The agricultural colleges and small spraying contractors who buy from our catalogue keep asking for a crop-spraying drone they can run and repair themselves. Please design one: a folding octocopter with a 10 L tank, so 10 kg of payload. We expect to build 200 a year. It runs on the packs our customers already own, two 6-cell 22.2 V 12 Ah batteries in series for 44.4 V. Each is 180 x 68 x 58 mm, weighs 1.55 kg and takes a QS8 plug. With a full tank it should hover on 3,000 W and stay up for 0.16 h, and it should be able to empty the tank within that time. If a motor dies with the tank full, it has to come down under control.

Open, it may measure 2.3 m across the turning propeller tips. Folded, it travels on a rack in a van and gets a space 750 x 750 mm and 850 mm high, everything included. Empty but with batteries, keep it under 17 kg so that one person can lift it.

It works outdoors from -15 to 40 °C, in its own spray mist. Many users mix wettable powders, which block fine spray holes, so it has to cope with those. The filler must take the standard DIN 45 cap. Changing batteries between flights must need no tools, and there must be a way to cut the power from outside with everything closed. The pilot also has to see from a distance which end is the front.

---

**What the air asks for**

I size the lift at the brief's limit: 17 kg empty plus 10 kg of liquid is 27 kg, or 265 N. My sum of the pieces is lower, about 15.9 kg empty and 25.9 kg loaded, which is 31.8 N a rotor. It leaves out about 0.7 kg of leads and hoses, which I add at the end.

Hover power settles the propeller. Eight 23-inch discs sweep 2.14 m², so the ideal power at 25.9 kg is 254^1.5 / √(2 × 1.225 × 2.14) = 1,770 W. The drives must then be 59 % efficient to stay at 3,000 W. With 21-inch propellers the arms get 65 mm shorter, but the ideal power rises to 1,940 W and the same drives would take nearly 3,300 W. With 24-inch ones and the same gap between discs, the tips span 2.33 m, over the limit. So it is 23 inches, on a motor circle of 1,650 mm. Neighbouring shafts stand 631 mm apart, which leaves about 47 mm between discs.

Each rotor gives 55 N at full speed. If one dies, its four nearest neighbours run at 55 N, the opposite rotor at 46 N and the last two at 23 N. That balances tilt and yaw, with neighbours turning opposite ways, and lifts 4 × 55 + 46 + 2 × 23 = 312 N against 265 N.

Even if all the electrical power reached the shafts, hover would take 375 W / 398 rad/s = 0.94 N m a motor at 3,800 rpm, and full thrust 0.94 × 55 / 31.8 = 1.63 N m. I buy direct-drive outrunners of 1.1 N m rated and 1.6 N m peak, with two ball bearings and a collar that passes the thrust to the lower one. A reducer would add parts that wear. The blades fold on 4 mm shoulder screws. I estimate a blade's pull at 1,100 N, so double shear gives 1,100 / (2 × 12.6) = 44 MPa.

**Hinges that thrust closes**

At full thrust an arm hinge sees 55 N × 622 mm = 34.2 N m. If the arms folded up, they would stand about 1.2 m above the floor even on short legs, and thrust would try to open every latch. I fold them down 85° about a pivot 17.5 mm below the arm's axis. Thrust then presses the sleeve's end face against the fork, and the latch holds only the arm's weight: 0.8 kg taken at the rotor is 4.9 N m, or about 240 N on a pin 20.5 mm above the pivot. The pin is sprung up into two hooks on the sleeve. A red knob at each end lets finger and thumb push it down.

If the face bears at the height of the arm's axis, the pivot carries 34.2 / 0.0175 = 1,950 N. A 5 mm screw in double shear takes that at 50 MPa. The sleeve is 7075-T6; forks and motor mounts are 6061-T6. All are milled and anodised, since 1,600 of each a year suits milling and lets the shapes stay free. The arms are bought carbon tubes, 25 x 22 mm. At the sleeve's mouth, 55 N × 579 mm over a section modulus of 614 mm³ gives 52 MPa. A locating screw at one end and a dowel at the other enter cross holes in the tube, so every motor stands upright without a jig.

The hub is two plates 36 mm apart with the forks screwed between them. A single 5 mm plate would see about 230 MPa at the 39 mm lobes, too much for phenolic laminate. With two plates the moment at the fork's inner end becomes a pair of forces, 55 N × 668 mm / 38.5 mm = 950 N, and the 2 mm lower plate carries that at 15 MPa between its screw holes. Thrust compresses the upper plate, so I make it 3 mm. Routing suits flat plates at 200 a year.

**Ten kilograms that come and go**

The liquid must leave without shifting the balance, so the tank hangs on the centre line under the hub. On top of the hub it would sit over the power electronics and take the packs' place. It is rotationally moulded HDPE with a square bead round its neck, carried by two aluminium angles. The packs lie on the upper plate under a vacuum-formed ASA dome, which presses down and turns off four studs by hand. Foam strips hold it up 3 mm, so air from the side covers can leave under its brim.

Two bent 14 mm tubes form the legs, with sawn skids and braces. They are long enough to hold the folded arms 20 mm off the floor. With shorter ones, a craft set down folded would stand on unlatched arms, which can splay and drop it on someone's feet. The legs lean only 3°, to clear the folded motor mounts. The tee halves, side covers and blades are injection moulded, since there are 1,400 to 3,200 of each a year and they have shaped walls. The one cover that differs, for the main key, is printed in nylon powder.

**From tank to droplet**

Hydraulic nozzles make fine drops with fine holes, which powders block. I use two spinning cones instead: the liquid drops in through a 2 mm bore and leaves the rim at 1,257 rad/s × 29 mm = 36 m/s. A bought 2.5 L/min diaphragm pump with a strainer feeds both. At half that flow a cone needs 0.0208 kg/s × 1,257 × 0.029² = 0.022 N m, and its motor is rated 0.025, which leaves little for the shaft seal's friction at full flow. That friction has to be worked out before release; if it exceeds 0.003 N m, the pump must be throttled or the motor be stronger.

The cones hang about 1.24 m apart, each between two rotor discs in plan. With the booms down the craft is about 1.3 m wide there, so they must fold as well. Each swings from 23° to 100° above level against friction washers. The hinge holds about 2.2 N m, and the boom's weight asks about 1.

**Current through the hub**

Hover draws 3,000 / 44.4 = 68 A. Full throttle draws about 8 × 21 = 168 A, above the 150 A rating of the main fuse, which tolerates that only for a short while; the packs can give 25 × 12 = 300 A. If the fuse blew in flight, all eight rotors would stop, but it holds 168 A for over a minute and full throttle lasts seconds. With a dead motor the other seven draw about 21 × (4 + 0.76 + 2 × 0.27) = 111 A. A board between the plates feeds each arm through its own 40 A fuse and plug. The pair and a signal lead cross over the latch pin and lie coiled in the arm tube, which gives the 43 mm of slack that folding takes. The 8 AWG leads run beside their returns to keep their field off the compass. A loop key in a rear bay closes the circuit from outside.

**Building and servicing**

Forks, posts and boards go on the lower plate, then the legs, the tank and its hangers. The pump frame, skids and booms follow, and the spray side is tested with water. Arms are built on the bench, pinned in and plugged. Side covers and upper plate close the hub, then come main leads, deck, packs, dome and propellers. The key goes in last. For a battery change the key comes out, the dome turns off, and the packs are unplugged, unstrapped and slid out to the rear.

**Where it stands**

- Payload: 10 kg, met on thrust. I estimate 10.5 L to the filler's lip, to be checked by filling.
- Mass: about 15.9 kg by my sum of the pieces and an estimated 0.7 kg of leads and hoses make 16.6 kg, under 17; to be weighed.
- 3,000 W and 0.16 h: the first is missed on paper, the second isn't shown and is to be tested. At 59 % the drives take 1,770 / 0.59 = 3,000 W, but leads and hoses raise that to 3,000 × (26.6 / 25.9)^1.5 = 3,120 W. To stay at 3,000 W the drives must reach 61 % or 0.7 kg must come off, and hover power has to be measured. At 3,120 W a flight takes 500 of the packs' 533 Wh, and pump and cones add 12 V × 8.7 A × 0.16 h = 17 Wh. With the tank kept full that leaves 3 %, which is no reserve. I have to work out the energy for a tank that empties on the way and ask the buyer whether 0.16 h may be counted so; if not, the craft must draw less.
- Tank emptied in one flight: needs 1.04 L/min; to be tested through hoses and valves.
- Dead motor: the thrust is there, but up to five motors then run above their rated 1.1 N m; their heat and the control are to be tested. Full thrust asks up to 1.63 N m, over the motors' 1.6 N m peak; that counts all electrical power as shaft power, so a bench test must show whether they suffice; if they don't, larger motors have to go in.
- Open span: met, 2,234 mm of the 2,300 allowed.
- Folded: met as drawn, about 680 mm across in a space of 750, and 838 mm high, only 12 mm under the height limit.
- Supply, packs and DIN 45 cap: met.
- Powders: no fine spray holes, but the 2 mm bores and strainer are to be tested.
- -15 to 40 °C and mist: HDPE, ASA and anodising suit it. The two bare boards must be varnished after soldering, with their contacts masked, which isn't in the model yet; cold packs and the vented motors are to be tested. Below 0 °C water freezes in tank, pump and hoses, so the buyer has to say whether the craft must spray then or only fly.
- Battery change without tools, outside power cut: met.
- Front visible: two neighbouring arms have red hinges and motor mounts. Latch knobs and blade bars are red on all eight arms, so this is to be tested from a distance.
- 200 a year: the processes suit it; not costed.

Some weak spots are still open. The long legs lift the centre of mass to an estimated 660 mm, with a skid 211 mm to either side, so the empty craft tips at about 18°; how it lands and stands on slopes in wind has to be worked out. The pump blocks the tank's way down and has to be moved before the tank comes off. The upper plate has large openings, so its stiffness needs a full-thrust test, and hard landings need a drop test.

design.py (build123d, millimetres) builds the pieces and their assembly, and ends with product, the parts list, where each made piece names the folder of its shop programs. Its other words: bodies: what moves as one, the first standing still; joins: how the copies of a body hold; joints: a tree, each at 0 in the pose drawn; stops: copies that meet at the end of a range; springs: their two ends; cables: drawn only; order: each copy with the way it comes from, and how far; show: about six seconds of the product at work; carries: the load of its use; yearly: how many are made in a year; spec: the ratings, loads, sizes and flows of such a product; drives: what moves each axis; tools: tool points with their payload; balances: it walks, flies, swims or balances. Part 1 of 3:

FILE: design.py
"""Folding eight-rotor crop sprayer with a 10 L tank and a folding boom."""

import functools
import math

from build123d import *


BASE = (Align.CENTER, Align.CENTER, Align.MIN)
TOP = (Align.CENTER, Align.CENTER, Align.MAX)
PITCH = {3: 0.5, 4: 0.7, 5: 0.8, 6: 1}  # ISO 261 coarse threads
CLEAR = {3: 3.4, 4: 4.5, 5: 5.5, 6: 6.6}  # ISO 273 clearance holes
LEAD_IN = 0.4

# Hub: the two red arms point forward, along +x
ARM_ANGLES = [-22.5 + 45 * k for k in range(8)]
BAY_ANGLES = [45 * k for k in range(8)]
RED_ARMS = 2
ARM_Z = 694  # the folded arms end 20 above the floor
HUB_GAP, PLATE_T = 36, 2
ROOF_T = 3  # thrust compresses the upper plate, and its laminate is less stiff than carbon
HUB_R, LOBE_W, LOBE_BLEND = 161, 39, 25
SHOULDER_R = 197
FLOOR_Z, ROOF_Z = ARM_Z - HUB_GAP / 2, ARM_Z + HUB_GAP / 2
HUB_UNDER, HUB_TOP = FLOOR_Z - PLATE_T, ROOF_Z + ROOF_T
POST_R, POST_D = 148, 8
INNER_POST_AT = 50  # four posts keep the upper plate flat
COVER_T, COVER_INSET, VENTS, VENT_W, VENT_H, VENT_PITCH = 2, 0.5, 4, 4.5, 26, 9.5
HUB_OPENING = 90
WINDOW_AT, WINDOW = (36, 103), (46, 36)  # cable windows in the upper plate
AIRWAY_X, AIRWAY = 112, (56, 22)  # air from the side covers rises past the ends of the packs
GROMMET_AT, GROMMET_HOLE = (86, 112), 12
ACCESS_D = 8  # a key reaches the hoop screws through the upper plate

# Dome
DOME_R, DOME_H, BRIM_R, DOME_T, BRIM_BLEND = 140, 118, 155, 2, 4
GASKET_T, GASKET_W, GASKET_ARC, DOME_LIFT = 4, 8, 6, 3  # the dome breathes between eight short strips of soft closed-cell EPDM foam
# Pressed down and turned, the dome comes off four studs by hand; the foam keeps their heads in their seats
STUD_D, STUD_L, STUD_TAIL, STUD_WASHER_T = 4, 4, 8, 0.5
KEYHOLE_D, KEYHOLE_W, KEYHOLE_TURN, STUD_SEAT = 8, 5, 4.5, 0.5

# Arm hinge: x runs outward from the shoulder, z up from the arm's axis
FORK_L, FORK_W, FORK_GAP, FORK_FLOOR = 40, 38, 24, 4
FORK_SCREW_Y, FORK_TOP_X, FORK_FOOT_X = 15.5, (-34, -5), (-34, -19)
PIVOT_X, PIVOT_Z, PIVOT_D, LUG_R = 6, -17.5, 5, 5.5
FOLD, STOP_T, STOP_Z = 85, 9, -28.5  # the stop under the fork
LATCH_X, LATCH_Z, LATCH_D, LATCH_L, LATCH_TRAVEL = -11, 3, 5, 50, 4.5
LATCH_WAY = LATCH_D + 0.1
SPRING_D, SPRING_WIRE, SPRING_FREE, SPRING_COILS, SPRING_SEAT = 4, 0.4, 22, 11, -15
SPRING_L = LATCH_Z - LATCH_D / 2 - SPRING_SEAT
KNOB_D, KNOB_L, KNOB_BORE = 10, 7, 5.3
KNOB_NOSE_D, KNOB_CONE = 6.4, 1  # a coned back cannot wedge on the fork when the pin is pressed askew
SLEEVE_R, SLEEVE_L, SLEEVE_WALL, SLEEVE_FLAT = 16.5, 49, 4, -11
KEEL_W, SLIT = 22, 1.5
HOOK_L, HOOK_Y, HOOK_Z = 18, (7, 11.7), (0.5, 11.5)
SLEEVE_WAY_D, SLEEVE_WAY_Z = 11, 5.2  # the harness passes over the latch pin
BUSHING_BORE, BUSHING_FLANGE_D = 9, 13.4
PINCH_AT, LOCATOR_X, SPOT_D, SPOT_DEPTH = (22, -18.5), 40, 6, 0.4
BUSH_D, BUSH_L, BUSH_FLANGE_D, BUSH_FLANGE_T = 7, 8, 10, 0.9

# Arm and motor mount: x runs outward from the motor's axis
MOTOR_R = 825
TUBE_D, TUBE_BORE = 25, 22
PAN_R, PAN_TOP, PAN_FOOT, PAN_WALL, PAN_DECK = 36, 3, -19, 4, 4
CLAMP_FROM, CLAMP_TO, CLAMP_R, CLAMP_W, CLAMP_GAP = -95, -50, 15, 42, 1
CLAMP_SCREW_X, CLAMP_SCREW_Y, EAR_T, CAP_EAR_T = (-89, -56), 17.5, 7, 4
EAR_W, EAR_ROOT_Y, EAR_BLEND = 12, 16, 5.5
NECK_BLEND, NOSE_FROM, NOSE_TO = 20, -47, -33
MOUNT_WAY_D, MOUNT_WAY_Z = 10, -6.5
LINER_D, LINER_BORE, MOUNT_LINER_L, BOOM_LINER_L = 10.2, 9, 20, 40  # sleeving where cables pass through metal
SLOT_W, SLOT_H, SLOT_ANGLES = 3, 14, range(65, 121, 11)
LID_T, LID_SCREW_R, LID_ANGLES = 1.5, 32, (0, 145, -145)
TUBE_FROM = SHOULDER_R + SLEEVE_WALL
TUBE_L = MOTOR_R + CLAMP_TO - TUBE_FROM
# A hole near each end of the tube sets the motor upright: one takes the sleeve's locating screw, the other a dowel in the mount
TUBE_HOLE_D, TUBE_HOLE_AT, DOWEL_D, DOWEL_L = 3.1, LOCATOR_X - SLEEVE_WALL, 3, 4
DOWEL_X, DOWEL_FIT = CLAMP_TO - TUBE_HOLE_AT, DOWEL_D - 0.03

# Motor and speed controller
MOTOR_D, MOTOR_H, MOTOR_PCD, MOTOR_SEAM = 63, 37, 30, 10
BELL_VENTS, BELL_VENT_D, BELL_VENT_Z = 14, 2.5, 29.5
TEETH, MAGNETS, STACK_R, STACK_Z = 24, 28, 27, (11, 27)
SHAFT_D, SPIGOT_D, BAR_SCREW_X = 6, 4, 7.5
MOTOR_BEARING, MOTOR_BEARING_Z = (15, 5), (3, 24)  # 696 ZZ
RETAINER_D, RETAINER_PLAY = 8.4, 0.1  # a collar on the shaft's end passes the thrust to the lower bearing
PHASE_X, PHASE_D, MOTOR_PILOT_D = 21, 9, 12
ESC, ESC_X = (44, 34, 12), 3
# Its sockets, as x and z: the phases on one side, minus and plus on the other. The plus pin is too thick for the minus socket
PHASE_SOCKETS, SUPPLY_SOCKETS = [(x, 3.5) for x in (-12, -6, 0)], [(0, 3.5), (8, 8)]
BULLET_D, BULLET_L, BULLET_PIN, PLUS_PIN, BULLET_PIN_L = 5, 8, 3.5, 4, 7

# Propeller, 23 x 7.5 inch
BLADE_X, BLADE_PIN, ROOT_R, ROOT_T = 23, 4, 11, 6
ROOT_BUSH_D = 8  # spreads the blade's pull, 1,100 N at full speed
BAR_W, BAR_PAD_D, BAR_PAD_H, BAR_T, TOP_BAR_T, SLIP_T = 18, 22, 4.5, 4.5, 3, 0.5
BAR_TOP = BAR_PAD_H + BAR_T
PILLAR_TOP = BAR_TOP + ROOT_T + 2 * SLIP_T
BAR_WINDOWS = ((0, 6), (-15, 5), (15, 5))
PILLAR_W, PILLAR_HOLE_D, PILLAR_HOLE_X = 8, 2.5, 3.9
BLADE_Z = BAR_TOP + SLIP_T + ROOT_T / 2
# Station, leading edge, trailing edge, thickness, pitch angle, land at the edges
BLADE_ROWS = [(12, 10, -10, ROOT_T, 0, ROOT_T), (24, 12, -13, 5, 7, 3.4), (40, 15, -19, 4.3, 15, 1.5), (60, 17, -24, 4.1, 17, 1.1), (94, 17, -25, 3.8, 14, 1),
              (140, 14, -21, 3.2, 10.5, 1), (185, 11, -16, 2.7, 8.5, 1), (225, 8, -12, 2.3, 7, 1), (253, 6, -9, 1.9, 6.5, 1), (269, 2, -6, 1.5, 6, 1)]
BLADE_TOE = 3
ROTOR_PHASES = (-12, -3, 12, 12, -3, -2, 2, 0)

# Landing gear
GEAR_D, GEAR_WALL = 14, 1.5
HOOP_X, SKID_Y, SKID_Z, LEG_LEAN, HOOP_BEND = 103, 211, 15, 3, 56
SKID_L, FOAM_D, FOAM_BORE, FOAM_L = 440, 30, 13, 104
BAND_D, BAND_W = 26, 25
TIE_W, TIE_T, TIE_LOOP, TIE_UP = 2.5, 1, (7.6, 3.5), (460, 560)  # cable ties on the front legs
BRACE_UP = 343
TEE_R, TEE_RUN, TEE_BRANCH, TEE_GAP, TEE_SCREW, TEE_BOSS_D, TEE_BOSS_H = 9.5, 30, 26, 0.8, 11.2, 7, 6.5
TUBE_BUTT = GEAR_D / 2 + 0.1
SADDLE_W, SADDLE_H, SADDLE_L, SADDLE_SCREW, SADDLE_GAP, SADDLE_Y = 34, 10.5, 17, 12, 1, 70
HOOP_Z = HUB_UNDER - SADDLE_H
BRACE_Y = SKID_Y - BRACE_UP * math.sin(math.radians(LEG_LEAN))
BRACE_Z = SKID_Z + BRACE_UP * math.cos(math.radians(LEG_LEAN))
BRACE_L = 2 * (HOOP_X - TUBE_BUTT)

# Tank: 10 L stand well under the filler's lip, also on sloping ground. The corners of its outline are radius, height and blend
TANK_FOOT, TANK_TOP, TANK_WALL = 461, 649, 3
TANK_CORNERS = [(16, TANK_FOOT, 20), (110, 491, 150), (158, 550, 80), (158, 647, 20), (92, TANK_TOP, 100)]
COLLAR_W, COLLAR_R, BEAD_W, BEAD_TOP = 120, 35, 152, 669.5
BEAD_FOOT = HOOP_Z - SADDLE_H
FILLER_AT, FILLER_TILT, FILLER_D, FILLER_PITCH, FILLER_NECK_L = (-198, 0, 670), 50, 45, 4, 12  # DIN 45 neck
SPOUT_L = 80
OUTLET_D = 10
HANGER, HANGER_T, HANGER_L = (30, 15), 2, 180  # an angle on each side of the collar carries the bead
HANGER_SADDLE_W, HANGER_SCREW, HANGER_SCREW_Z = 50, 20, 5
TANK_PAD_D, TANK_PAD_T = 80, 6  # squeezed to 4.5

# Pump
PUMP_Z, PUMP_PORT_Y, PUMP_FEET_Y = 403, 44, (88, 140)
PUMP_FOOT_W, PUMP_SCREW_X = 60, 25.5
PUMP_R, PUMP_MOTOR_Y, PUMP_HEAD_Y, PUMP_SWITCH_Y = 21, (65, 159), 28, 6
PUMP_SEAM_Y, PUMP_VENTS = 149, ((98, 6), (135, 12))  # vents as place and length
SPLITTER_AT = (0, 120, 301)

# Boom: x runs along it from the pivot
BOOM_D, BOOM_BORE, BOOM_RISE, BOOM_STOW = 12, 10, 23, 100
BOOM_PIVOT = (25, 16)
BOOM_DROP, BOOM_FROM, BOOM_TO, ATOMIZER_X = 13, 16, 411, 395
BRACKET_W, BRACKET_H, BRACKET_SOLE, SOCKET_X, BRACKET_BACK = 22, 20, 12, (-38, -12), 9.2
TONGUE_W, TONGUE_R = 8, 7.6
FRICTION_D, FRICTION_T, PRESSER_L, DISC_T, DISC_H = 12, 1, 6.5, 0.6, 0.7  # the disc springs are 1 high when free
KNUCKLE_W, KNUCKLE_X, KNUCKLE_R = 18, (12, 46), 6
CROSS_L = 2 * (BRACE_Y + SOCKET_X[1])
HOLDER_W, HOLDER_H, HOLDER_FOOT_T, HOLDER_HEEL, HOLDER_X, HOLDER_SCREW = 26, 24, 10, -11, (6, 18), 9.5
FOOT_SCREW_Z, HOSE_PLATE_FOOT = -18, 22

# Atomizer: z runs up its axis, from the boom's axis
STEM_D, STEM_SEAT_D, STEM_TOP = 13, 10, -12
ATOM_CAP_D, ATOM_CAP_Z, ATOM_SPIGOT_Z = 30, (-42, -36), -49
BARREL_D, BARREL_BORE, BARREL_FOOT, BARREL_FLOOR = 28, 25, -84, 2
SHROUD_D, SHROUD_H, SHROUD_T, FEED_R, SEAL_D = 60, 5, 3, 20, 8
RING_BORE, RING_CORD, RING_ROOM = 25, 1, 0.8  # O-ring under the barrel
CONE_R, CONE_RIM, CONE_TIP_R, CONE_TIP, CONE_FLOOR = 29, -90, 6, -109, -104
ATOM_SCREW_Z, ATOM_WIRE_R, ATOM_WIRE_D, ATOM_LEAD_D = -45.5, 9.4, 4.4, 3
SMALL_MOTOR_D, SMALL_MOTOR_L, SMALL_MOTOR_PCD, SMALL_SHAFT_D, SMALL_BOSS_D = 24, 30, 17, 3, 6.5
SPINDLE_GRUB_Z, SPINDLE_SEAT_D, SPINDLE_END = -96, 6, -113.5
FEED_CLOCK = 40

# Under the dome and between the plates
PACK, PACK_PAD_T = (180, 68, 58), 2
PACK_Z = HUB_TOP + 2 * PACK_PAD_T
STRAP_X, STRAP_W, STRAP_T = 68, 20, 1.5
DECK_D, DECK_POST_AT, DECK_POST_L = 184, (35, 78), 66
DECK_Z = HUB_TOP + DECK_POST_L
DECK_TOP = DECK_Z + PLATE_T
CONTROLLER, DAMPER_T = (46, 70, 15), 3
MAST_X, MAST_L, GNSS_D, GNSS_H = -30, 25, 48, 12
RECEIVER_AT, RECEIVER = (56, 26), (26, 40, 12)
REGULATOR_5_AT, REGULATOR_5 = (56, -26), (28, 42, 13)
REGULATOR_12_AT, REGULATOR_12 = (0, -110), (62, 40, 20)
QS8_AT, QS8, QS8_PLUG_L, QS8_PITCH, QS8_PIN, QS8_SCREW_Y, QS8_THREAD = (-15, 99), (32, 30, 15), 30, 14, 8, 9, 6  # QS8 battery plug
# The main key lies in a rear bay with its loop sticking out: x runs outward there, as it does for the terminals on the power board
KEY_BAY, KEY_AT, KEY_LOOP_L, MAIN_LEAD_D = 3, (138, -22), 10, 6
FUSE_STUD, PLUS_STUD, MINUS_STUD = (21, 0), (-9, 0), (0, -20)
TERMINAL, TERMINAL_ROWS, TERMINAL_PITCH, TERMINAL_HOLE = (13, 13, 9), 5, 2.54, 1.5
FUSE_BODY, FUSE_BLADE_L, FUSE_BLADE_T = (16, 12, 8), 41, 0.8  # MIDI fuse, its holes 30 apart
LUG_W, LUG_T, LUG_BARREL, LUG_D, LUG_TURNS, TERMINAL_WASHER_T = 12, 1.5, (9, 22), 8, (-15, -80), 1.6
SPACER_L = 6
BOARD_Z = FLOOR_Z + SPACER_L
POWER_BOARD_AF, POWER_BOARD_T, POWER_HOLE_R, BOARD_HOLE = 116, 2, 54, 3.2
XT60_R, XT60, XT60_PLUG_L, XT60_PITCH, XT60_HOLE = 44.5, (17.5, 15.5, 8.2), 16, 7.2, 2.7  # AMASS XT60PW
AUX_AT, BUS_AT, SIGNAL_R = (9, -24), (-24, -3), 36
DRIVER_X, DRIVER, DRIVER_HOLE_AT = 111, (62, 50, 1.6), (27, 21)
DRIVER_SUPPLY_X, DRIVER_SIGNAL_X, DRIVER_OUT_X, DRIVER_OUT_Y = -24, 25, (-11, 8), 19
XT30_PITCH = 5  # AMASS XT30
SMALL_ESC_AT, SMALL_ESC = (74, 72), (14, 28, 7)


def polar(radius, angle):
    return radius * math.cos(math.radians(angle)), radius * math.sin(math.radians(angle))


def corners(x, y):
    return [(x, y), (x, -y), (-x, y), (-x, -y)]


def facing(point, way):
    """A place whose z points that way."""
    return Plane(point, z_dir=way).location


def drilled(d, depth):
    Cylinder(d / 2, depth, align=TOP, mode=Mode.SUBTRACT)


def led_in(d):
    Cone(d / 2, d / 2 + LEAD_IN, LEAD_IN, align=TOP, mode=Mode.SUBTRACT)


def tapped(d, depth):
    """A blind thread, with its core hole three pitches deeper."""
    drilled(d, depth)
    drilled(d - PITCH[d], depth + 3 * PITCH[d])


def turned(profile):
    """A round piece from its (radius, z) corners."""
    with BuildPart() as part:
        with BuildSketch(Plane.XZ):
            with BuildLine():
                Polyline(profile, close=True)
            make_face()
        revolve()
    return part.part


def tube(d, bore, length):
    with BuildPart() as part:
        with BuildSketch():
            Circle(d / 2)
            Circle(bore / 2, mode=Mode.SUBTRACT)
        extrude(amount=length)
    return part.part


def blend(sketch, spots, radius):
    """Rounds the corners of a sketch that lie nearest to the spots."""
    fillet([min(sketch.vertices(), key=lambda v: math.hypot(v.X - x, v.Y - y)) for x, y in spots], radius)


# ---------------------------------------------------------------- Hub

POST_SPOTS = [polar(POST_R, a) for a in BAY_ANGLES]
INNER_SPOTS = corners(INNER_POST_AT, INNER_POST_AT)
POWER_HOLES = [polar(POWER_HOLE_R, a) for a in BAY_ANGLES[::2]]
DRIVER_HOLES = corners(*DRIVER_HOLE_AT)
BOARD_SPOTS = POWER_HOLES + [(DRIVER_X + x, y) for x, y in DRIVER_HOLES]
SADDLE_SPOTS = [(x + dx, y) for x, y in corners(HOOP_X, SADDLE_Y) for dx in (-SADDLE_SCREW, SADDLE_SCREW)]
GROMMET_SPOTS = corners(*GROMMET_AT)[:2]
DECK_SPOTS = corners(*DECK_POST_AT)
KEY_SPOTS = [tuple(Vector(KEY_AT[0] - QS8[0] / 2, KEY_AT[1] + s * QS8_SCREW_Y).rotate(Axis.Z, BAY_ANGLES[KEY_BAY]))[:2] for s in (1, -1)]
WINDOW_SPOTS, WINDOW_R = corners(*WINDOW_AT)[:2], 10
QS8_SPOTS = [(QS8_AT[0], s * QS8_AT[1] + dy) for s in (1, -1) for dy in (-QS8_SCREW_Y, QS8_SCREW_Y)]


def fork_spots(xs):
    return [tuple((Rot(0, 0, a) * Pos(SHOULDER_R + x, s * FORK_SCREW_Y)).position)[:2] for a in ARM_ANGLES for x in xs for s in (1, -1)]


def hub_outline(tip):
    with BuildSketch() as outline:
        Circle(HUB_R)
        with PolarLocations(tip, len(ARM_ANGLES), ARM_ANGLES[0]):
            Rectangle(60, LOBE_W, align=(Align.MAX, Align.CENTER))
        fillet([v for v in outline.vertices() if abs(math.hypot(v.X, v.Y) - HUB_R) < 0.01 and abs(v.Y) > 1], LOBE_BLEND)
    return outline.sketch


def make_upper_plate():
    with BuildPart() as plate:
        extrude(hub_outline(SHOULDER_R), ROOF_T)
        with BuildSketch():
            Circle(HUB_OPENING / 2)
            with Locations(WINDOW_SPOTS):
                RectangleRounded(*WINDOW, WINDOW_R)
            with GridLocations(2 * AIRWAY_X, 0, 2, 1):
                SlotOverall(*AIRWAY, rotation=90)
            with Locations(SADDLE_SPOTS):
                Circle(ACCESS_D / 2)
            with Locations(corners(STRAP_X, PACK[1] + 1)):
                SlotOverall(STRAP_W + 6, 4.5)
            with Locations(fork_spots(FORK_TOP_X) + POST_SPOTS + INNER_SPOTS + DECK_SPOTS + QS8_SPOTS):
                Circle(CLEAR[3] / 2)
        extrude(amount=ROOF_T, mode=Mode.SUBTRACT)
    return plate.part


def make_lower_plate():
    with BuildPart() as plate:
        extrude(hub_outline(SHOULDER_R - STOP_T - 0.5), PLATE_T)
        with BuildSketch():
            with Locations(fork_spots(FORK_FOOT_X) + POST_SPOTS + INNER_SPOTS + BOARD_SPOTS + KEY_SPOTS):
                Circle(CLEAR[3] / 2)
            with Locations(SADDLE_SPOTS):
                Circle(CLEAR[4] / 2)
            with Locations(GROMMET_SPOTS):
                Circle(GROMMET_HOLE / 2)
        extrude(amount=PLATE_T, mode=Mode.SUBTRACT)
    return plate.part


def make_deck():
    with BuildPart() as deck:
        with BuildSketch():
            Circle(DECK_D / 2)
            with Locations(DECK_SPOTS + [(MAST_X, 0)]):
                Circle(CLEAR[3] / 2, mode=Mode.SUBTRACT)
            with Locations((0, 62), (0, -62)):
                SlotOverall(44, 22, mode=Mode.SUBTRACT)
            with Locations((-54, 42), (-54, -42)):
                Circle(14, mode=Mode.SUBTRACT)
        extrude(amount=PLATE_T)
    return deck.part


POST_THREAD = 7


def post(length, cross_hole=False):
    with BuildPart() as part:
        Cylinder(POST_D / 2, length, align=BASE)
        chamfer(part.edges().filter_by(GeomType.CIRCLE), LEAD_IN)
        with Locations(facing((0, 0, length), (0, 0, 1)), facing((0, 0, 0), (0, 0, -1))):
            if length > 3 * POST_THREAD:
                tapped(3, POST_THREAD)
            else:
                drilled(3, length)
        if cross_hole:
            with Locations(facing((POST_D / 2, 0, length / 2), (1, 0, 0))):
                drilled(3, POST_D)
    return part.part


def make_hub_post():
    return post(HUB_GAP, cross_hole=True)


def make_inner_post():
    return post(HUB_GAP)


def make_deck_post():
    return post(DECK_POST_L)


def make_antenna_mast():
    return post(MAST_L)


COVER_R, COVER_H = HUB_R - COVER_INSET, HUB_GAP - 0.2


def cover_line(inset):
    """Seven points of the three arcs that follow the plates' edge from one fork to the next."""
    side = LOBE_W / 2 + LOBE_BLEND
    centre = Vector(math.sqrt((HUB_R + LOBE_BLEND) ** 2 - side**2), -side).rotate(Axis.Z, ARM_ANGLES[1])
    inward, to_fork = -centre.normalized(), Vector(*polar(1, ARM_ANGLES[1] + 90 + 24))
    half = [centre + way.normalized() * (LOBE_BLEND + inset) for way in (to_fork, to_fork + inward, inward)]
    return [(p.X, p.Y) for p in half] + [(HUB_R - inset, 0)] + [(p.X, -p.Y) for p in half[::-1]]


def cover(vents):
    outer, inner = cover_line(COVER_INSET), cover_line(COVER_INSET + COVER_T)
    with BuildPart() as part:
        with BuildSketch():
            with BuildLine():
                for line in (outer, inner):
                    for k in (0, 2, 4):
                        ThreePointArc(line[k:k + 3])
                Line(outer[0], inner[0])
                Line(outer[-1], inner[-1])
            make_face()
        extrude(amount=COVER_H / 2, both=True)
        with BuildSketch(Plane.YZ.offset(COVER_R - 1)):
            Circle(3.8)
        extrude(amount=POST_R + 3 - COVER_R + 1, taper=2)
        with Locations((POST_R, 0, 0)):
            Cylinder(POST_D / 2, HUB_GAP, mode=Mode.SUBTRACT)
        with BuildSketch(Plane.YZ.offset(POST_R)):
            Circle(1.6)
            with Locations([(k * VENT_PITCH, 0) for k in vents]):
                SlotOverall(VENT_H, VENT_W, rotation=90)
        extrude(amount=HUB_R - POST_R, mode=Mode.SUBTRACT)
    return part.part


def make_side_cover():
    return cover([k for k in range(-VENTS, VENTS + 1) if k])


def make_key_cover():
    """The main key goes in through its notch"""
    with BuildPart() as part:
        add(cover(range(1, VENTS + 1)))
        with Locations((*KEY_AT, -HUB_GAP / 2)):
            Box(2 * QS8[0], QS8[1] + 1, 2 * (QS8[2] + 1), mode=Mode.SUBTRACT)
    return part.part


DOME_BALL = (DOME_R**2 + DOME_H**2) / (2 * DOME_H)
STUD_SPOTS, KEYHOLE_SPOTS = POST_SPOTS[::2], [polar(POST_R, a - KEYHOLE_TURN) for a in BAY_ANGLES[::2]]


def dome_outline(wall, brim):
    """Half the section under the dome's skin, so far inside it."""
    with BuildSketch(Plane.XZ) as outline:
        with Locations((0, DOME_T + DOME_H - DOME_BALL)):
            Circle(DOME_BALL - wall)
        Rectangle(brim, 2 * DOME_BALL, align=(Align.MIN, Align.MIN), mode=Mode.INTERSECT)
        with Locations((0, DOME_T - wall)):
            Rectangle(brim, 10, align=(Align.MIN, Align.MAX))
        blend(outline, [(DOME_R, DOME_T - wall)], BRIM_BLEND + wall)
    return outline.sketch


def make_dome():
    with BuildPart() as dome:
        revolve(dome_outline(0, BRIM_R))
        revolve(dome_outline(DOME_T, BRIM_R + 5), mode=Mode.SUBTRACT)
        with BuildSketch():
            with Locations(KEYHOLE_SPOTS):
                Circle(KEYHOLE_D / 2)
            for stud, keyhole in zip(STUD_SPOTS, KEYHOLE_SPOTS):
                SlotCenterPoint((Vector(stud) + Vector(keyhole)) / 2, stud, KEYHOLE_W)
        extrude(amount=DOME_T, mode=Mode.SUBTRACT)
        with Locations([(x, y, DOME_T) for x, y in STUD_SPOTS]):
            drilled(KEYHOLE_D, STUD_SEAT)
    return dome.part


def make_dome_gasket():
    with BuildPart() as gasket:
        with BuildSketch():
            with BuildLine(mode=Mode.PRIVATE) as middle:
                CenterArc((0, 0), POST_R, -GASKET_ARC / 2, GASKET_ARC)
            SlotArc(middle.line.edge(), GASKET_W)
        extrude(amount=GASKET_T)
    return gasket.part


def make_pack_pad():
    with BuildPart() as pad:
        with BuildSketch():
            RectangleRounded(PACK[0] - 4, 2 * PACK[1] - 6, 10)
            Circle(HUB_OPENING / 2, mode=Mode.SUBTRACT)
        extrude(amount=PACK_PAD_T)
    return pad.part


def make_pack_underlay():
    """It takes up the screw heads, so that the pad lies flat over them."""
    with BuildPart() as underlay:
        add(make_pack_pad())
        with Locations(INNER_SPOTS):
            Hole(POST_D / 2)
    return underlay.part


def make_damping_pad():
    with BuildPart() as pad:
        with BuildSketch():
            RectangleRounded(CONTROLLER[0] - 2, CONTROLLER[1] - 2, 4)
            RectangleRounded(CONTROLLER[0] - 22, CONTROLLER[1] - 22, 4, mode=Mode.SUBTRACT)
        extrude(amount=DAMPER_T)
    return pad.part


def make_power_board():
    with BuildPart() as board:
        with BuildSketch():
            RegularPolygon(POWER_BOARD_AF / 2, 8, major_radius=False)
            with Locations(POWER_HOLES):
                Circle(BOARD_HOLE / 2, mode=Mode.SUBTRACT)
            with PolarLocations(XT60_R, len(ARM_ANGLES), ARM_ANGLES[0]), GridLocations(0, XT60_PITCH, 1, 2):
                Circle(XT60_HOLE / 2, mode=Mode.SUBTRACT)
            with Locations(Rot(0, 0, BAY_ANGLES[KEY_BAY])), Locations(FUSE_STUD, PLUS_STUD, MINUS_STUD), GridLocations(TERMINAL_PITCH, TERMINAL_PITCH, TERMINAL_ROWS, TERMINAL_ROWS):
                Circle(TERMINAL_HOLE / 2, mode=Mode.SUBTRACT)
        extrude(amount=POWER_BOARD_T)
    return board.part


def make_spray_driver():
    with BuildPart() as board:
        with BuildSketch():
            Rectangle(*DRIVER[:2])
            with Locations(DRIVER_HOLES):
                Circle(BOARD_HOLE / 2, mode=Mode.SUBTRACT)
        extrude(amount=DRIVER[2])
    return board.part


# ---------------------------------------------------------------- Arm hinge

FORK_THREAD, RELIEF_W, RELIEF_L = 6, 4, 3
SPRING_BORE = SPRING_D + 0.3


def make_hinge_fork():
    half, foot = HUB_GAP / 2, PIVOT_Z - LUG_R
    with BuildPart() as fork:
        with BuildSketch(Plane.XZ):
            with BuildLine():
                Polyline((PIVOT_X, PIVOT_Z + LUG_R), (0, PIVOT_Z + LUG_R), (0, half), (-FORK_L, half), (-FORK_L, -half), (-STOP_T, -half), (-STOP_T, STOP_Z), (0, STOP_Z), (0, foot), (PIVOT_X, foot))
                ThreePointArc((PIVOT_X, foot), (PIVOT_X + LUG_R, PIVOT_Z), (PIVOT_X, PIVOT_Z + LUG_R))
            make_face()
            with Locations((PIVOT_X, PIVOT_Z)):
                Circle(PIVOT_D / 2, mode=Mode.SUBTRACT)
            with Locations((LATCH_X, LATCH_Z - LATCH_TRAVEL / 2)):
                SlotCenterToCenter(LATCH_TRAVEL, LATCH_WAY, rotation=90, mode=Mode.SUBTRACT)
        extrude(amount=FORK_W / 2, both=True)
        with Locations((0, 0, FORK_FLOOR - half)):
            Box(3 * FORK_L, FORK_GAP, HUB_GAP, align=BASE, mode=Mode.SUBTRACT)
        # The rib between the reliefs stops the folded arm
        with BuildSketch():
            Rectangle(FORK_L, FORK_GAP, align=(Align.MIN, Align.CENTER))
            with Locations([(0, s * (FORK_GAP - RELIEF_W) / 2) for s in (1, -1)]):
                SlotOverall(2 * RELIEF_L, RELIEF_W)
        extrude(amount=-HUB_GAP, mode=Mode.SUBTRACT)
        for xs, way in ((FORK_TOP_X, 1), (FORK_FOOT_X, -1)):
            with Locations([facing((x, s * FORK_SCREW_Y, way * half), (0, 0, way)) for x in xs for s in (1, -1)]):
                tapped(3, FORK_THREAD + 1)
        with Locations([(LATCH_X, s * FORK_SCREW_Y, half) for s in (1, -1)]):
            drilled(SPRING_BORE, half - SPRING_SEAT)
    return fork.part


def keel_point(along):
    """On the keel's sole, which lies flat on the fork's rib when the arm is folded."""
    return tuple(Vector(PIVOT_X, PIVOT_Z) + Vector(along, -PIVOT_X).rotate(Axis.Z, FOLD - 90))[:2]


def make_hinge_sleeve():
    heel, low, high = keel_point(2.5), *HOOK_Z
    tangent = tuple(Vector(PIVOT_X, PIVOT_Z) + Vector(*polar(LUG_R, -105)))[:2]
    with BuildPart() as sleeve:
        with BuildSketch(Plane.YZ):
            Circle(SLEEVE_R)
            with Locations((0, SLEEVE_FLAT)):
                Rectangle(3 * SLEEVE_R, SLEEVE_R, align=(Align.CENTER, Align.MAX), mode=Mode.SUBTRACT)
        extrude(amount=SLEEVE_L)
        with BuildSketch(Plane.XZ):
            with BuildLine():
                Polyline(tangent, heel, keel_point(22), (SLEEVE_L - 7, -SLEEVE_R), (SLEEVE_L, -SLEEVE_R), (SLEEVE_L, SLEEVE_FLAT), (PIVOT_X - LUG_R, SLEEVE_FLAT), (PIVOT_X - LUG_R, PIVOT_Z))
                RadiusArc((PIVOT_X - LUG_R, PIVOT_Z), tangent, -LUG_R)
            make_face()
        extrude(amount=KEEL_W / 2, both=True)
        # Two hooks come down over the latch pin, push it aside and let it spring into their slots
        for start in (HOOK_Y[0], -HOOK_Y[1]):
            with BuildSketch(Plane.XZ.offset(start)):
                Polygon((0, low), (0, high), (4 - HOOK_L, high), (-HOOK_L, high - 3.5), (-HOOK_L, low + 2.5), (2.5 - HOOK_L, low), align=None)
                with Locations((LATCH_X, LATCH_Z - LATCH_TRAVEL / 2)):
                    SlotCenterToCenter(LATCH_TRAVEL, LATCH_WAY, rotation=90, mode=Mode.SUBTRACT)
            extrude(amount=HOOK_Y[1] - HOOK_Y[0])
        with Locations(facing((SLEEVE_L, 0, 0), (1, 0, 0))):
            drilled(TUBE_D, SLEEVE_L - SLEEVE_WALL)
            led_in(TUBE_D)
        with Locations(facing((SLEEVE_L, 0, SLEEVE_WAY_Z), (1, 0, 0))):
            drilled(SLEEVE_WAY_D, SLEEVE_L)
        with Locations((0, 0, SLEEVE_WAY_Z)):
            Box(3 * SLEEVE_L, SLIT, 3 * SLEEVE_R, align=TOP, mode=Mode.SUBTRACT)
        with Locations(facing((PIVOT_X, KEEL_W / 2, PIVOT_Z), (0, 1, 0))):
            drilled(BUSH_D, KEEL_W)
        with Locations(facing((PINCH_AT[0], KEEL_W / 2, PINCH_AT[1]), (0, 1, 0))):
            drilled(4, KEEL_W)
            drilled(CLEAR[4], KEEL_W / 2)
        with Locations((LOCATOR_X, 0, SLEEVE_R)):
            drilled(SPOT_D, SPOT_DEPTH)
            drilled(3, SLEEVE_R)
    return sleeve.part


BUSH_BORE, BUSH_FIT = PIVOT_D + 0.05, BUSH_D + 0.03  # the bore closes by the interference
BUSH_PROFILE = [(BUSH_BORE / 2, BUSH_FLANGE_T), (BUSH_FLANGE_D / 2, BUSH_FLANGE_T), (BUSH_FLANGE_D / 2, 0), (BUSH_FIT / 2, 0),
                (BUSH_FIT / 2, LEAD_IN - BUSH_L), (BUSH_FIT / 2 - LEAD_IN, -BUSH_L), (BUSH_BORE / 2, -BUSH_L)]
KNOB_FIT = LATCH_D - 0.03
KNOB_PROFILE = [(0, KNOB_L), (KNOB_D / 2 - 1, KNOB_L), (KNOB_D / 2, KNOB_L - 1), (KNOB_D / 2, KNOB_CONE), (KNOB_NOSE_D / 2, 0),
                (KNOB_FIT / 2 + LEAD_IN, 0), (KNOB_FIT / 2, LEAD_IN), (KNOB_FIT / 2, KNOB_BORE), (0, KNOB_BORE)]


def make_hinge_bush():
    return turned(BUSH_PROFILE)


def make_latch_knob():
    return turned(KNOB_PROFILE)


def make_latch_spring():
    """The room that its coils take, as fitted."""
    return tube(SPRING_D, SPRING_D - 2 * SPRING_WIRE, SPRING_L)


# ---------------------------------------------------------------- Motor mount

MOTOR_SPOTS = [polar(MOTOR_PCD / 2, 45 + 90 * k) for k in range(4)]
LID_SPOTS = [polar(LID_SCREW_R, a) for a in LID_ANGLES]
CLAMP_SPOTS = [(x, s * CLAMP_SCREW_Y) for x in CLAMP_SCREW_X for s in (1, -1)]
CAP_L, CAP_ROOT = CLAMP_TO - CLAMP_FROM - 0.5, 0.5
LID_THREAD, LID_BOSS_R = 6, 4


def clamp_section(ear, root):
    """Half of a tube clamp, open toward -y."""
    with BuildSketch() as section:
        Circle(CLAMP_R)
        Rectangle(CLAMP_W, 2 * ear + CLAMP_GAP)
        blend(section, [(s * (CLAMP_R - 1), ear) for s in (1, -1)], root)
        Circle(TUBE_D / 2, mode=Mode.SUBTRACT)
        with Locations((0, CLAMP_GAP / 2)):
            Rectangle(2 * CLAMP_W, CLAMP_W, align=(Align.CENTER, Align.MAX), mode=Mode.SUBTRACT)
    return section.sketch


def ear_notches():
    """A notch in each flange leaves an ear round each screw."""
    with BuildSketch() as notches:
        with Locations([(sum(CLAMP_SCREW_X) / 2, s * (EAR_ROOT_Y + EAR_BLEND)) for s in (1, -1)]):
            SlotOverall(CLAMP_SCREW_X[1] - CLAMP_SCREW_X[0] - EAR_W, 2 * EAR_BLEND)
    return notches.sketch


def make_motor_mount():
    with BuildPart() as mount:
        with BuildSketch(Plane.XY.offset(PAN_FOOT)) as plan:
            Circle(PAN_R)
            Rectangle(-CLAMP_TO, 2 * CLAMP_R, align=(Align.MAX, Align.CENTER))
            blend(plan, [(-PAN_R, CLAMP_R), (-PAN_R, -CLAMP_R)], NECK_BLEND)
        extrude(amount=PAN_TOP - PAN_FOOT)
        extrude(Plane((CLAMP_TO, 0, 0), (0, 1, 0), (-1, 0, 0)) * clamp_section(EAR_T, EAR_BLEND), CLAMP_TO - CLAMP_FROM, dir=(-1, 0, 0))
        extrude(ear_notches(), CLAMP_R, both=True, mode=Mode.SUBTRACT)
        with BuildSketch(Plane.XY.offset(-CLAMP_GAP / 2)):
            with Locations((CLAMP_TO, 0)):
                Rectangle(EAR_BLEND, 2 * (CLAMP_R + EAR_BLEND), align=(Align.MIN, Align.CENTER))
            with Locations([(CLAMP_TO + EAR_BLEND, s * (CLAMP_R + EAR_BLEND)) for s in (1, -1)]):
                Circle(EAR_BLEND, mode=Mode.SUBTRACT)
        extrude(amount=-EAR_T)
        # The nose shuts the end of the tube
        with BuildSketch():
            Polygon((CLAMP_TO, 0), (NOSE_TO, 0), (NOSE_TO, PAN_TOP), (NOSE_FROM, CLAMP_R), (CLAMP_TO, CLAMP_R), align=None)
        revolve(axis=Axis.X, revolution_arc=180)
        with BuildSketch(Plane.XY.offset(PAN_FOOT)) as bay:
            Circle(PAN_R - PAN_WALL)
            with Locations(LID_SPOTS):
                Circle(LID_BOSS_R, mode=Mode.SUBTRACT)
            fillet([v for v in bay.vertices() if min(math.hypot(v.X - x, v.Y - y) for x, y in LID_SPOTS) < LID_BOSS_R + 0.01 and abs(v.Y) > 0.1], 4.5)
        extrude(amount=PAN_TOP - PAN_DECK - PAN_FOOT, mode=Mode.SUBTRACT)
        with Locations([Rot(0, 0, s * a) * Pos(PAN_R - PAN_WALL / 2, 0, PAN_FOOT) for a in SLOT_ANGLES for s in (1, -1)]):
            Box(3 * PAN_WALL, SLOT_W, SLOT_H, align=BASE, mode=Mode.SUBTRACT)
        with Locations(facing((CLAMP_TO, 0, MOUNT_WAY_Z), (-1, 0, 0))):
            drilled(MOUNT_WAY_D, -CLAMP_TO - PAN_R + 2 * PAN_WALL)
        with BuildSketch(Plane.XY.offset(PAN_TOP)):
            Circle(MOTOR_PILOT_D / 2)
            with Locations((PHASE_X, 0)):
                Circle(PHASE_D / 2)
            with Locations(MOTOR_SPOTS):
                Circle(CLEAR[4] / 2)
        extrude(amount=-PAN_DECK, mode=Mode.SUBTRACT)
        with Locations([facing((x, y, PAN_FOOT), (0, 0, -1)) for x, y in LID_SPOTS]):
            tapped(3, LID_THREAD)
        with Locations(CLAMP_SPOTS):
            drilled(3, EAR_T + CLAMP_GAP)
        with Locations((DOWEL_X, 0, 0)):
            drilled(DOWEL_FIT, CLAMP_R)
    return mount.part


def make_mount_cap():
    with BuildPart() as cap:
        extrude(Plane.YZ.offset(CLAMP_FROM) * clamp_section(CAP_EAR_T, CAP_ROOT), CAP_L, dir=(1, 0, 0))
        extrude(ear_notches(), CLAMP_R, mode=Mode.SUBTRACT)
        with Locations(CLAMP_SPOTS):
            Hole(CLEAR[3] / 2, CLAMP_R)
    return cap.part


def make_mount_lid():
    with BuildPart() as lid:
        with BuildSketch():
            Circle(PAN_R)
            with Locations(LID_SPOTS):
                Circle(CLEAR[3] / 2, mode=Mode.SUBTRACT)
        extrude(amount=LID_T)
    return lid.part


# ---------------------------------------------------------------- Propeller

def make_blade_bar():
    with BuildPart() as bar:
        Cylinder(BAR_PAD_D / 2, BAR_PAD_H, align=BASE)
        with BuildSketch(Plane.XY.offset(BAR_PAD_H)):
            SlotCenterToCenter(2 * BLADE_X, BAR_W)
        extrude(amount=BAR_T)
        with BuildSketch(Plane.XY.offset(BAR_TOP)):
            SlotCenterToCenter(2 * BAR_SCREW_X, PILLAR_W)
        extrude(amount=PILLAR_TOP - BAR_TOP)
        with BuildSketch():
            Circle(SPIGOT_D / 2)
            with GridLocations(2 * BAR_SCREW_X, 0, 2, 1):
                Circle(CLEAR[3] / 2)
            with GridLocations(2 * BLADE_X, 0, 2, 1):
                Circle(BLADE_PIN / 2)
        extrude(amount=PILLAR_TOP, mode=Mode.SUBTRACT)
        with Locations([facing((s * PILLAR_HOLE_X, PILLAR_W / 2, BLADE_Z), (0, 1, 0)) for s in (1, -1)]):
            drilled(PILLAR_HOLE_D, PILLAR_W)
    return bar.part


def make_blade_cap():
    with BuildPart() as cap:
        with BuildSketch():
            SlotCenterToCenter(2 * BLADE_X, BAR_W)
            with GridLocations(2 * BAR_SCREW_X, 0, 2, 1):
                Circle(CLEAR[3] / 2, mode=Mode.SUBTRACT)
            with GridLocations(2 * BLADE_X, 0, 2, 1):
                Circle(BLADE_PIN / 2, mode=Mode.SUBTRACT)
            for x, d in BAR_WINDOWS:
                with Locations((x, 0)):
                    Circle(d / 2, mode=Mode.SUBTRACT)
        extrude(amount=TOP_BAR_T)
    return cap.part


def aerofoil(station, lead, trail, thick, angle, land, hand):
    """A cambered section across the blade. The lands at its edges carry the parting line."""
    rise, back, face = math.tan(math.radians(angle)), [], []
    for share, full in ((0, 0), (0.1, 0.65), (0.3, 1), (0.55, 0.85), (0.8, 0.45), (1, 0)):
        y = lead + (trail - lead) * share
        back.append((station, hand * y, y * rise + land / 2 + 1.1 * (thick - land) * full))
        face.append((station, hand * y, y * rise - land / 2 + 0.1 * (thick - land) * full))
    spans = [0, 0.1, 0.3, 0.55, 0.8, 1]
    return Face(Wire([Edge.make_spline(back, parameters=spans), Edge.make_line(back[-1], face[-1]),
                      Edge.make_spline(face[::-1], parameters=[1 - s for s in spans[::-1]]), Edge.make_line(face[0], back[0])]))


@functools.cache
def blade(hand):
    """Blades are weighed and paired to 0.1 g, and each propeller is balanced with its bars."""
    station, lead, trail = BLADE_ROWS[0][:3]
    with BuildPart() as part:
        loft([aerofoil(*row, hand) for row in BLADE_ROWS])
        with BuildSketch():
            Circle(ROOT_R)
            Rectangle(station, lead - trail, align=(Align.MIN, Align.CENTER))
            Circle(ROOT_BUSH_D / 2, mode=Mode.SUBTRACT)
        extrude(amount=ROOT_T / 2, both=True)
    return part.part


def make_propeller_blade_ccw():
    return blade(1)


def make_propeller_blade_cw():
    return blade(-1)


# ---------------------------------------------------------------- Landing gear

LEG_WAY = Vector(0, *polar(1, 90 + LEG_LEAN))
HOOP_FOOT = Vector(0, SKID_Y, SKID_Z) + LEG_WAY * TUBE_BUTT
HOOP_KNEE = Vector(0, SKID_Y - (HOOP_Z - SKID_Z) * math.tan(math.radians(LEG_LEAN)), HOOP_Z)
GEAR_BORE = GEAR_D - 2 * GEAR_WALL


def make_leg_hoop():
    with BuildPart() as hoop:
        with BuildLine() as path:
            FilletPolyline(HOOP_FOOT, HOOP_KNEE, (0, -HOOP_KNEE.Y, HOOP_KNEE.Z), (0, -HOOP_FOOT.Y, HOOP_FOOT.Z), radius=HOOP_BEND)
        with BuildSketch(Plane(HOOP_FOOT, z_dir=LEG_WAY)):
            Circle(GEAR_D / 2)
            Circle(GEAR_BORE / 2, mode=Mode.SUBTRACT)
        sweep(path=path.wire())
    return hoop.part


def make_skid():
    return tube(GEAR_D, GEAR_BORE, SKID_L)


def make_brace():
    return tube(GEAR_D, GEAR_BORE, BRACE_L)


def make_cross_tube():
    return tube(GEAR_D, GEAR_BORE, CROSS_L)


def make_skid_sleeve():
    return tube(FOAM_D, FOAM_BORE, FOAM_L)


TEE_PILOT, TEE_CLEAR, TEE_DRAFT = 2.4, 3.1, 3


def tee_bores(past):
    """The room that the two tubes take in a tee, so far past its ends."""
    with BuildPart() as bores:
        Cylinder(GEAR_D / 2, TEE_RUN + 2 * past, rotation=(0, 90, 0))
        Cylinder(GEAR_D / 2, TEE_BRANCH + past, rotation=(-90, 0, 0), align=BASE)
    return bores.part


def tee_outline():
    """The drafted block that trims a tee's ends."""
    with BuildPart() as block:
        with BuildSketch(Plane.XY.offset(TEE_GAP / 2)):
            Rectangle(TEE_RUN, 2 * TEE_BRANCH)
        extrude(amount=TEE_R, taper=TEE_DRAFT)
    return block.part


def make_tee_half():
    with BuildPart() as tee:
        Cylinder(TEE_R, 2 * TEE_RUN, rotation=(0, 90, 0))
        Cylinder(TEE_R - 0.1, 2 * TEE_BRANCH, rotation=(-90, 0, 0), align=BASE)
        with Locations((TEE_SCREW, TEE_SCREW), (-TEE_SCREW, TEE_SCREW)):
            Cone(TEE_BOSS_D / 2, TEE_BOSS_D / 2 - 0.2, TEE_BOSS_H, align=BASE)
        add(tee_outline(), mode=Mode.INTERSECT)
        add(tee_bores(1), mode=Mode.SUBTRACT)
        for x, d in ((TEE_SCREW, TEE_CLEAR), (-TEE_SCREW, TEE_PILOT)):
            with Locations((x, TEE_SCREW, TEE_BOSS_H)):
                drilled(d, TEE_BOSS_H)
    return tee.part


def saddle_section(width):
    with BuildSketch() as section:
        with Locations((0, SADDLE_GAP / 2)):
            Rectangle(width, SADDLE_H - SADDLE_GAP / 2, align=(Align.CENTER, Align.MIN))
        blend(section, [(width / 2, SADDLE_H), (-width / 2, SADDLE_H)], 1)
        Circle(GEAR_D / 2, mode=Mode.SUBTRACT)
    return section.sketch


def make_saddle():
    with BuildPart() as part:
        extrude(Plane.YZ * saddle_section(SADDLE_W), SADDLE_L / 2, both=True)
        with GridLocations(0, 2 * SADDLE_SCREW, 1, 2):
            Hole(CLEAR[4] / 2, SADDLE_H)
    return part.part


def make_hanger_saddle():
    """The lower half of a hoop's clamp. A tank hanger is screwed to its side; it fits either way round."""
    with BuildPart() as part:
        extrude(Plane.YZ * saddle_section(HANGER_SADDLE_W), SADDLE_L / 2, both=True)
        with Locations([(0, s * SADDLE_SCREW, SADDLE_H) for s in (1, -1)]):
            drilled(4, SADDLE_H)
        with Locations([facing((SADDLE_L / 2, s * HANGER_SCREW, SADDLE_H - HANGER_SCREW_Z), (1, 0, 0)) for s in (1, -1)]):
            drilled(4, SADDLE_L)
    return part.part


PUMP_SADDLE_THREADS = [s * y for y in (SADDLE_SCREW, PUMP_SCREW_X) for s in (1, -1)]


def make_pump_saddle():
    with BuildPart() as part:
        extrude(Plane.YZ * saddle_section(PUMP_FOOT_W), SADDLE_L / 2, both=True)
        with Locations([(0, y, SADDLE_H) for y in PUMP_SADDLE_THREADS]):
            drilled(4, SADDLE_H)
    return part.part


# ---------------------------------------------------------------- Tank

FILLER = Pos(FILLER_AT) * Rot(0, -FILLER_TILT, 0)
FILLER_SEAT = FILLER * Pos(0, 0, -FILLER_NECK_L)


@functools.cache
def tank_body(wall):
    """The tank's skin, or the room so far inside it."""
    with BuildPart() as body:
        with BuildSketch(Plane.XZ) as outline:
            Polygon([(r, z) for r, z, _ in TANK_CORNERS] + [(-r, z) for r, z, _ in TANK_CORNERS[::-1]], align=None)
            for r, z, radius in TANK_CORNERS:
                blend(outline, [(r, z), (-r, z)], radius)
            if wall:
                offset(amount=-wall)
            split(bisect_by=Plane.YZ)
        revolve()
        with BuildSketch(Plane.XY.offset(TANK_TOP - 10)):
            RectangleRounded(COLLAR_W - 2 * wall, COLLAR_W - 2 * wall, COLLAR_R - wall)
        extrude(amount=BEAD_FOOT - TANK_TOP + 16)
        with BuildSketch(Plane.XY.offset(BEAD_FOOT + wall)):
            RectangleRounded(BEAD_W - 2 * wall, BEAD_W - 2 * wall, COLLAR_R + (BEAD_W - COLLAR_W) / 2 - wall)
        extrude(amount=BEAD_TOP - BEAD_FOOT - 2 * wall)
        rims = [f.outer_wire() for f in body.faces().filter_by(Plane.XY) if f.center().Z > BEAD_FOOT - 1]
        fillet([e for rim in rims for e in rim.edges()], 6.5 - wall)
        fillet([e for f in body.faces().filter_by(Plane.XY) for w in f.inner_wires() for e in w.edges()], 1 + wall)
        with Locations(FILLER_SEAT * Pos(0, 0, -wall)):
            Cylinder(FILLER_D / 2 - wall, SPOUT_L, align=TOP)
    return body.part


FILLER_BORE = FILLER_D - 2 * TANK_WALL - 3


def make_tank():
    with BuildPart() as tank:
        add(tank_body(0))
        add(tank_body(TANK_WALL), mode=Mode.SUBTRACT)
        with Locations(FILLER_SEAT):
            drilled(FILLER_BORE, 2 * TANK_WALL)
        with Locations(facing((0, 0, TANK_FOOT), (0, 0, -1))):
            drilled(OUTLET_D, 2 * TANK_WALL)
    return tank.part


HANGER_Y, COLLAR_PLAY = SADDLE_Y + SADDLE_L / 2 + HANGER_T, 0.5
HANGER_SPOTS = [(s * (HOOP_X - HANGER_SCREW), HANGER_T + HANGER_SCREW_Z) for s in (1, -1)]

def make_tank_hanger():
    """An angle whose heel lies on the x axis; its flat leg reaches under the tank's bead."""
    with BuildPart() as hanger:
        with BuildSketch(Plane.YZ):
            Rectangle(HANGER[0], HANGER_T, align=Align.MIN)
            Rectangle(HANGER_T, HANGER[1], align=Align.MIN)
        extrude(amount=HANGER_L / 2, both=True)
        with BuildSketch():
            with Locations((0, HANGER_Y)):
                RectangleRounded(COLLAR_W + 2 * COLLAR_PLAY, COLLAR_W + 2 * COLLAR_PLAY, COLLAR_R + COLLAR_PLAY)
        extrude(amount=HANGER_T, mode=Mode.SUBTRACT)
        with Locations([facing((x, 0, z), (0, -1, 0)) for x, z in HANGER_SPOTS]):
            drilled(CLEAR[4], HANGER_T)
    return hanger.part


def make_tank_pad():
    return tube(TANK_PAD_D, TANK_PAD_D / 2, TANK_PAD_T)


# ---------------------------------------------------------------- Boom

BRACKET_GRUBS = (0, sum(SOCKET_X) / 2)
CLEVIS_GAP = TONGUE_W + 2 * FRICTION_T
BOLT_BORE, GEAR_SEAT, BOOM_SEAT = 4.1, GEAR_D + 0.1, BOOM_D + 0.1


def boom_point(x, z):
    """A point of the lowered boom, as its bracket sees it."""
    return tuple(Vector(BOOM_PIVOT) + Vector(x, z).rotate(Axis.Z, BOOM_RISE))[:2]


def make_boom_bracket():
    half, (px, pz) = BRACKET_H / 2, BOOM_PIVOT
    crown = pz + 8
    with BuildPart() as bracket:
        with BuildSketch(Plane.XZ) as side:
            Polygon((SOCKET_X[0], -BRACKET_SOLE), (20, -BRACKET_SOLE), boom_point(KNUCKLE_X[0], -20), boom_point(KNUCKLE_X[0], 0), (px + 5, crown), (10, crown), (-4, half), (SOCKET_X[0], half), align=None)
            blend(side, [(20, -half), (10, crown), (-4, half), (px + 5, crown)], 8)
            Circle(GEAR_SEAT / 2, mode=Mode.SUBTRACT)
            with Locations(BOOM_PIVOT):
                Circle(4 / 2, mode=Mode.SUBTRACT)
        extrude(amount=BRACKET_W / 2, both=True)
        # One cheek is tapped for the bolt; the presser slides in the other
        with Locations(facing((px, BRACKET_W / 2, pz), (0, 1, 0))):
            drilled(FRICTION_D, BRACKET_W / 2)
            led_in(FRICTION_D)
        with Locations((px - BRACKET_BACK, 0, 0)):
            Box(40, CLEVIS_GAP, 60, align=(Align.MIN, Align.CENTER, Align.CENTER), mode=Mode.SUBTRACT)
        with Locations(facing((SOCKET_X[0], 0, 0), (-1, 0, 0))):
            drilled(GEAR_SEAT, SOCKET_X[1] - SOCKET_X[0])
        with Locations(facing((SOCKET_X[0], 0, 0), (-1, 0, 0)), *(facing((0, s * BRACKET_W / 2, 0), (0, s, 0)) for s in (1, -1))):
            led_in(GEAR_SEAT)
        with Locations([(x, 0, 0) for x in BRACKET_GRUBS]):
            drilled(4, BRACKET_H)
    return bracket.part


PRESSER_R = FRICTION_D / 2 - 0.03
PRESSER_PROFILE = [(BOLT_BORE / 2, 0), (PRESSER_R - 0.3, 0), (PRESSER_R, 0.3), (PRESSER_R, PRESSER_L), (BOLT_BORE / 2, PRESSER_L)]


def make_boom_presser():
    return turned(PRESSER_PROFILE)


def make_boom_knuckle():
    (start, end), ridge = KNUCKLE_X, 1
    with BuildPart() as knuckle:
        with BuildSketch(Plane.YZ.offset(start)) as section:
            with Locations((0, -BOOM_DROP)):
                Rectangle(KNUCKLE_W, KNUCKLE_W)
            fillet(section.vertices().group_by(Axis.Y)[0], KNUCKLE_R)
        extrude(amount=end - start)
        with BuildSketch(Plane.XZ) as side:
            Polygon((0, -TONGUE_R), (end, -TONGUE_R), (end, ridge), (start + 14, ridge), (start + 2, TONGUE_R), (0, TONGUE_R), align=None)
            blend(side, [(start + 14, ridge), (start + 2, TONGUE_R)], 8)
            Circle(TONGUE_R)
            Circle(BOLT_BORE / 2, mode=Mode.SUBTRACT)
        extrude(amount=TONGUE_W / 2, both=True)
        with Locations(facing((end, 0, -BOOM_DROP), (1, 0, 0))):
            drilled(BOOM_SEAT, end - BOOM_FROM)
            led_in(BOOM_SEAT)
            drilled(BOOM_BORE, end - start)
    return knuckle.part


def make_boom_tube():
    return tube(BOOM_D, BOOM_BORE, BOOM_TO - BOOM_FROM)


HOLDER_BLEND, HOLDER_GRUB_Z, HOLDER_THREAD = 3.5, HOLDER_FOOT_T / 2 - HOLDER_H, 7
HOSE_PLATE_SPOTS = corners(HOLDER_SCREW, HOLDER_SCREW) + [(s * HOLDER_SCREW, FOOT_SCREW_Z) for s in (1, -1)]
GROMMET_ROOM = GROMMET_HOLE + 2


def make_atomizer_holder():
    """An angle: the boom ends in its upright, and the atomizer's stem stands in its foot."""
    (inner, outer), top, instep = HOLDER_X, HOLDER_W / 2, HOLDER_FOOT_T - HOLDER_H
    with BuildPart() as holder:
        with BuildSketch(Plane.XZ) as side:
            Polygon((HOLDER_HEEL, -HOLDER_H), (outer, -HOLDER_H), (outer, top), (inner, top), (inner, instep), (HOLDER_HEEL, instep), align=None)
            blend(side, [(inner, instep), (outer, -HOLDER_H)], HOLDER_BLEND)
        extrude(amount=HOLDER_W / 2, both=True)
        drilled(STEM_SEAT_D, HOLDER_H)
        with Locations(facing((outer, 0, 0), (1, 0, 0))):
            drilled(BOOM_SEAT, outer - inner)
            drilled(GROMMET_ROOM, ATOMIZER_X + outer - BOOM_TO)
        with Locations([facing((outer, y, z), (1, 0, 0)) for y, z in HOSE_PLATE_SPOTS]):
            tapped(3, HOLDER_THREAD)
        with Locations(facing((HOLDER_HEEL, 0, HOLDER_GRUB_Z), (-1, 0, 0))):
            drilled(4, -HOLDER_HEEL)
    return holder.part


def make_hose_plate():
    with BuildPart() as plate:
        with BuildSketch():
            with Locations((0, -HOSE_PLATE_FOOT)):
                RectangleRounded(HOLDER_W, HOSE_PLATE_FOOT + HOLDER_W / 2, 2, align=(Align.CENTER, Align.MIN))
            Circle(GROMMET_HOLE / 2, mode=Mode.SUBTRACT)
            with Locations(HOSE_PLATE_SPOTS):
                Circle(CLEAR[3] / 2, mode=Mode.SUBTRACT)
        extrude(amount=PLATE_T)
    return plate.part


# ---------------------------------------------------------------- Atomizer

STEM_FIT, SPIGOT_FIT = STEM_SEAT_D - 0.05, BARREL_BORE - 0.08
ATOM_CAP_PROFILE = [(0, STEM_TOP), (STEM_FIT / 2 - LEAD_IN, STEM_TOP), (STEM_FIT / 2, STEM_TOP - LEAD_IN), (STEM_FIT / 2, -HOLDER_H), (STEM_D / 2, -HOLDER_H),
                    (STEM_D / 2, ATOM_CAP_Z[1]), (ATOM_CAP_D / 2 - LEAD_IN, ATOM_CAP_Z[1]), (ATOM_CAP_D / 2, ATOM_CAP_Z[1] - LEAD_IN), (ATOM_CAP_D / 2, ATOM_CAP_Z[0]),
                    (SPIGOT_FIT / 2, ATOM_CAP_Z[0]), (SPIGOT_FIT / 2, ATOM_SPIGOT_Z + LEAD_IN), (SPIGOT_FIT / 2 - LEAD_IN, ATOM_SPIGOT_Z), (0, ATOM_SPIGOT_Z)]
BARREL_PROFILE = [(BARREL_BORE / 2, ATOM_CAP_Z[0]), (BARREL_D / 2, ATOM_CAP_Z[0]), (BARREL_D / 2, BARREL_FOOT + RING_ROOM), (RING_BORE / 2, BARREL_FOOT + RING_ROOM),
                  (RING_BORE / 2, BARREL_FOOT), (SMALL_BOSS_D / 2, BARREL_FOOT), (SMALL_BOSS_D / 2, BARREL_FOOT + BARREL_FLOOR), (BARREL_BORE / 2, BARREL_FOOT + BARREL_FLOOR)]
SHROUD_R, BARREL_SEAT_R = SHROUD_D / 2, BARREL_D / 2 + 0.03
SHROUD_PROFILE = [(SEAL_D / 2, 0), (SHROUD_R - LEAD_IN, 0), (SHROUD_R, LEAD_IN), (SHROUD_R, SHROUD_H - LEAD_IN), (SHROUD_R - LEAD_IN, SHROUD_H),
                  (BARREL_SEAT_R + 0.3, SHROUD_H), (BARREL_SEAT_R, SHROUD_H - 0.3), (BARREL_SEAT_R, SHROUD_T), (SEAL_D / 2, SHROUD_T)]
SPINDLE_TOP, SLINGER_R, SPINDLE_R, SPINDLE_BORE_Z = -89.5, 7, 5.5, -101
SPINDLE_FIT = SPINDLE_SEAT_D - 0.04
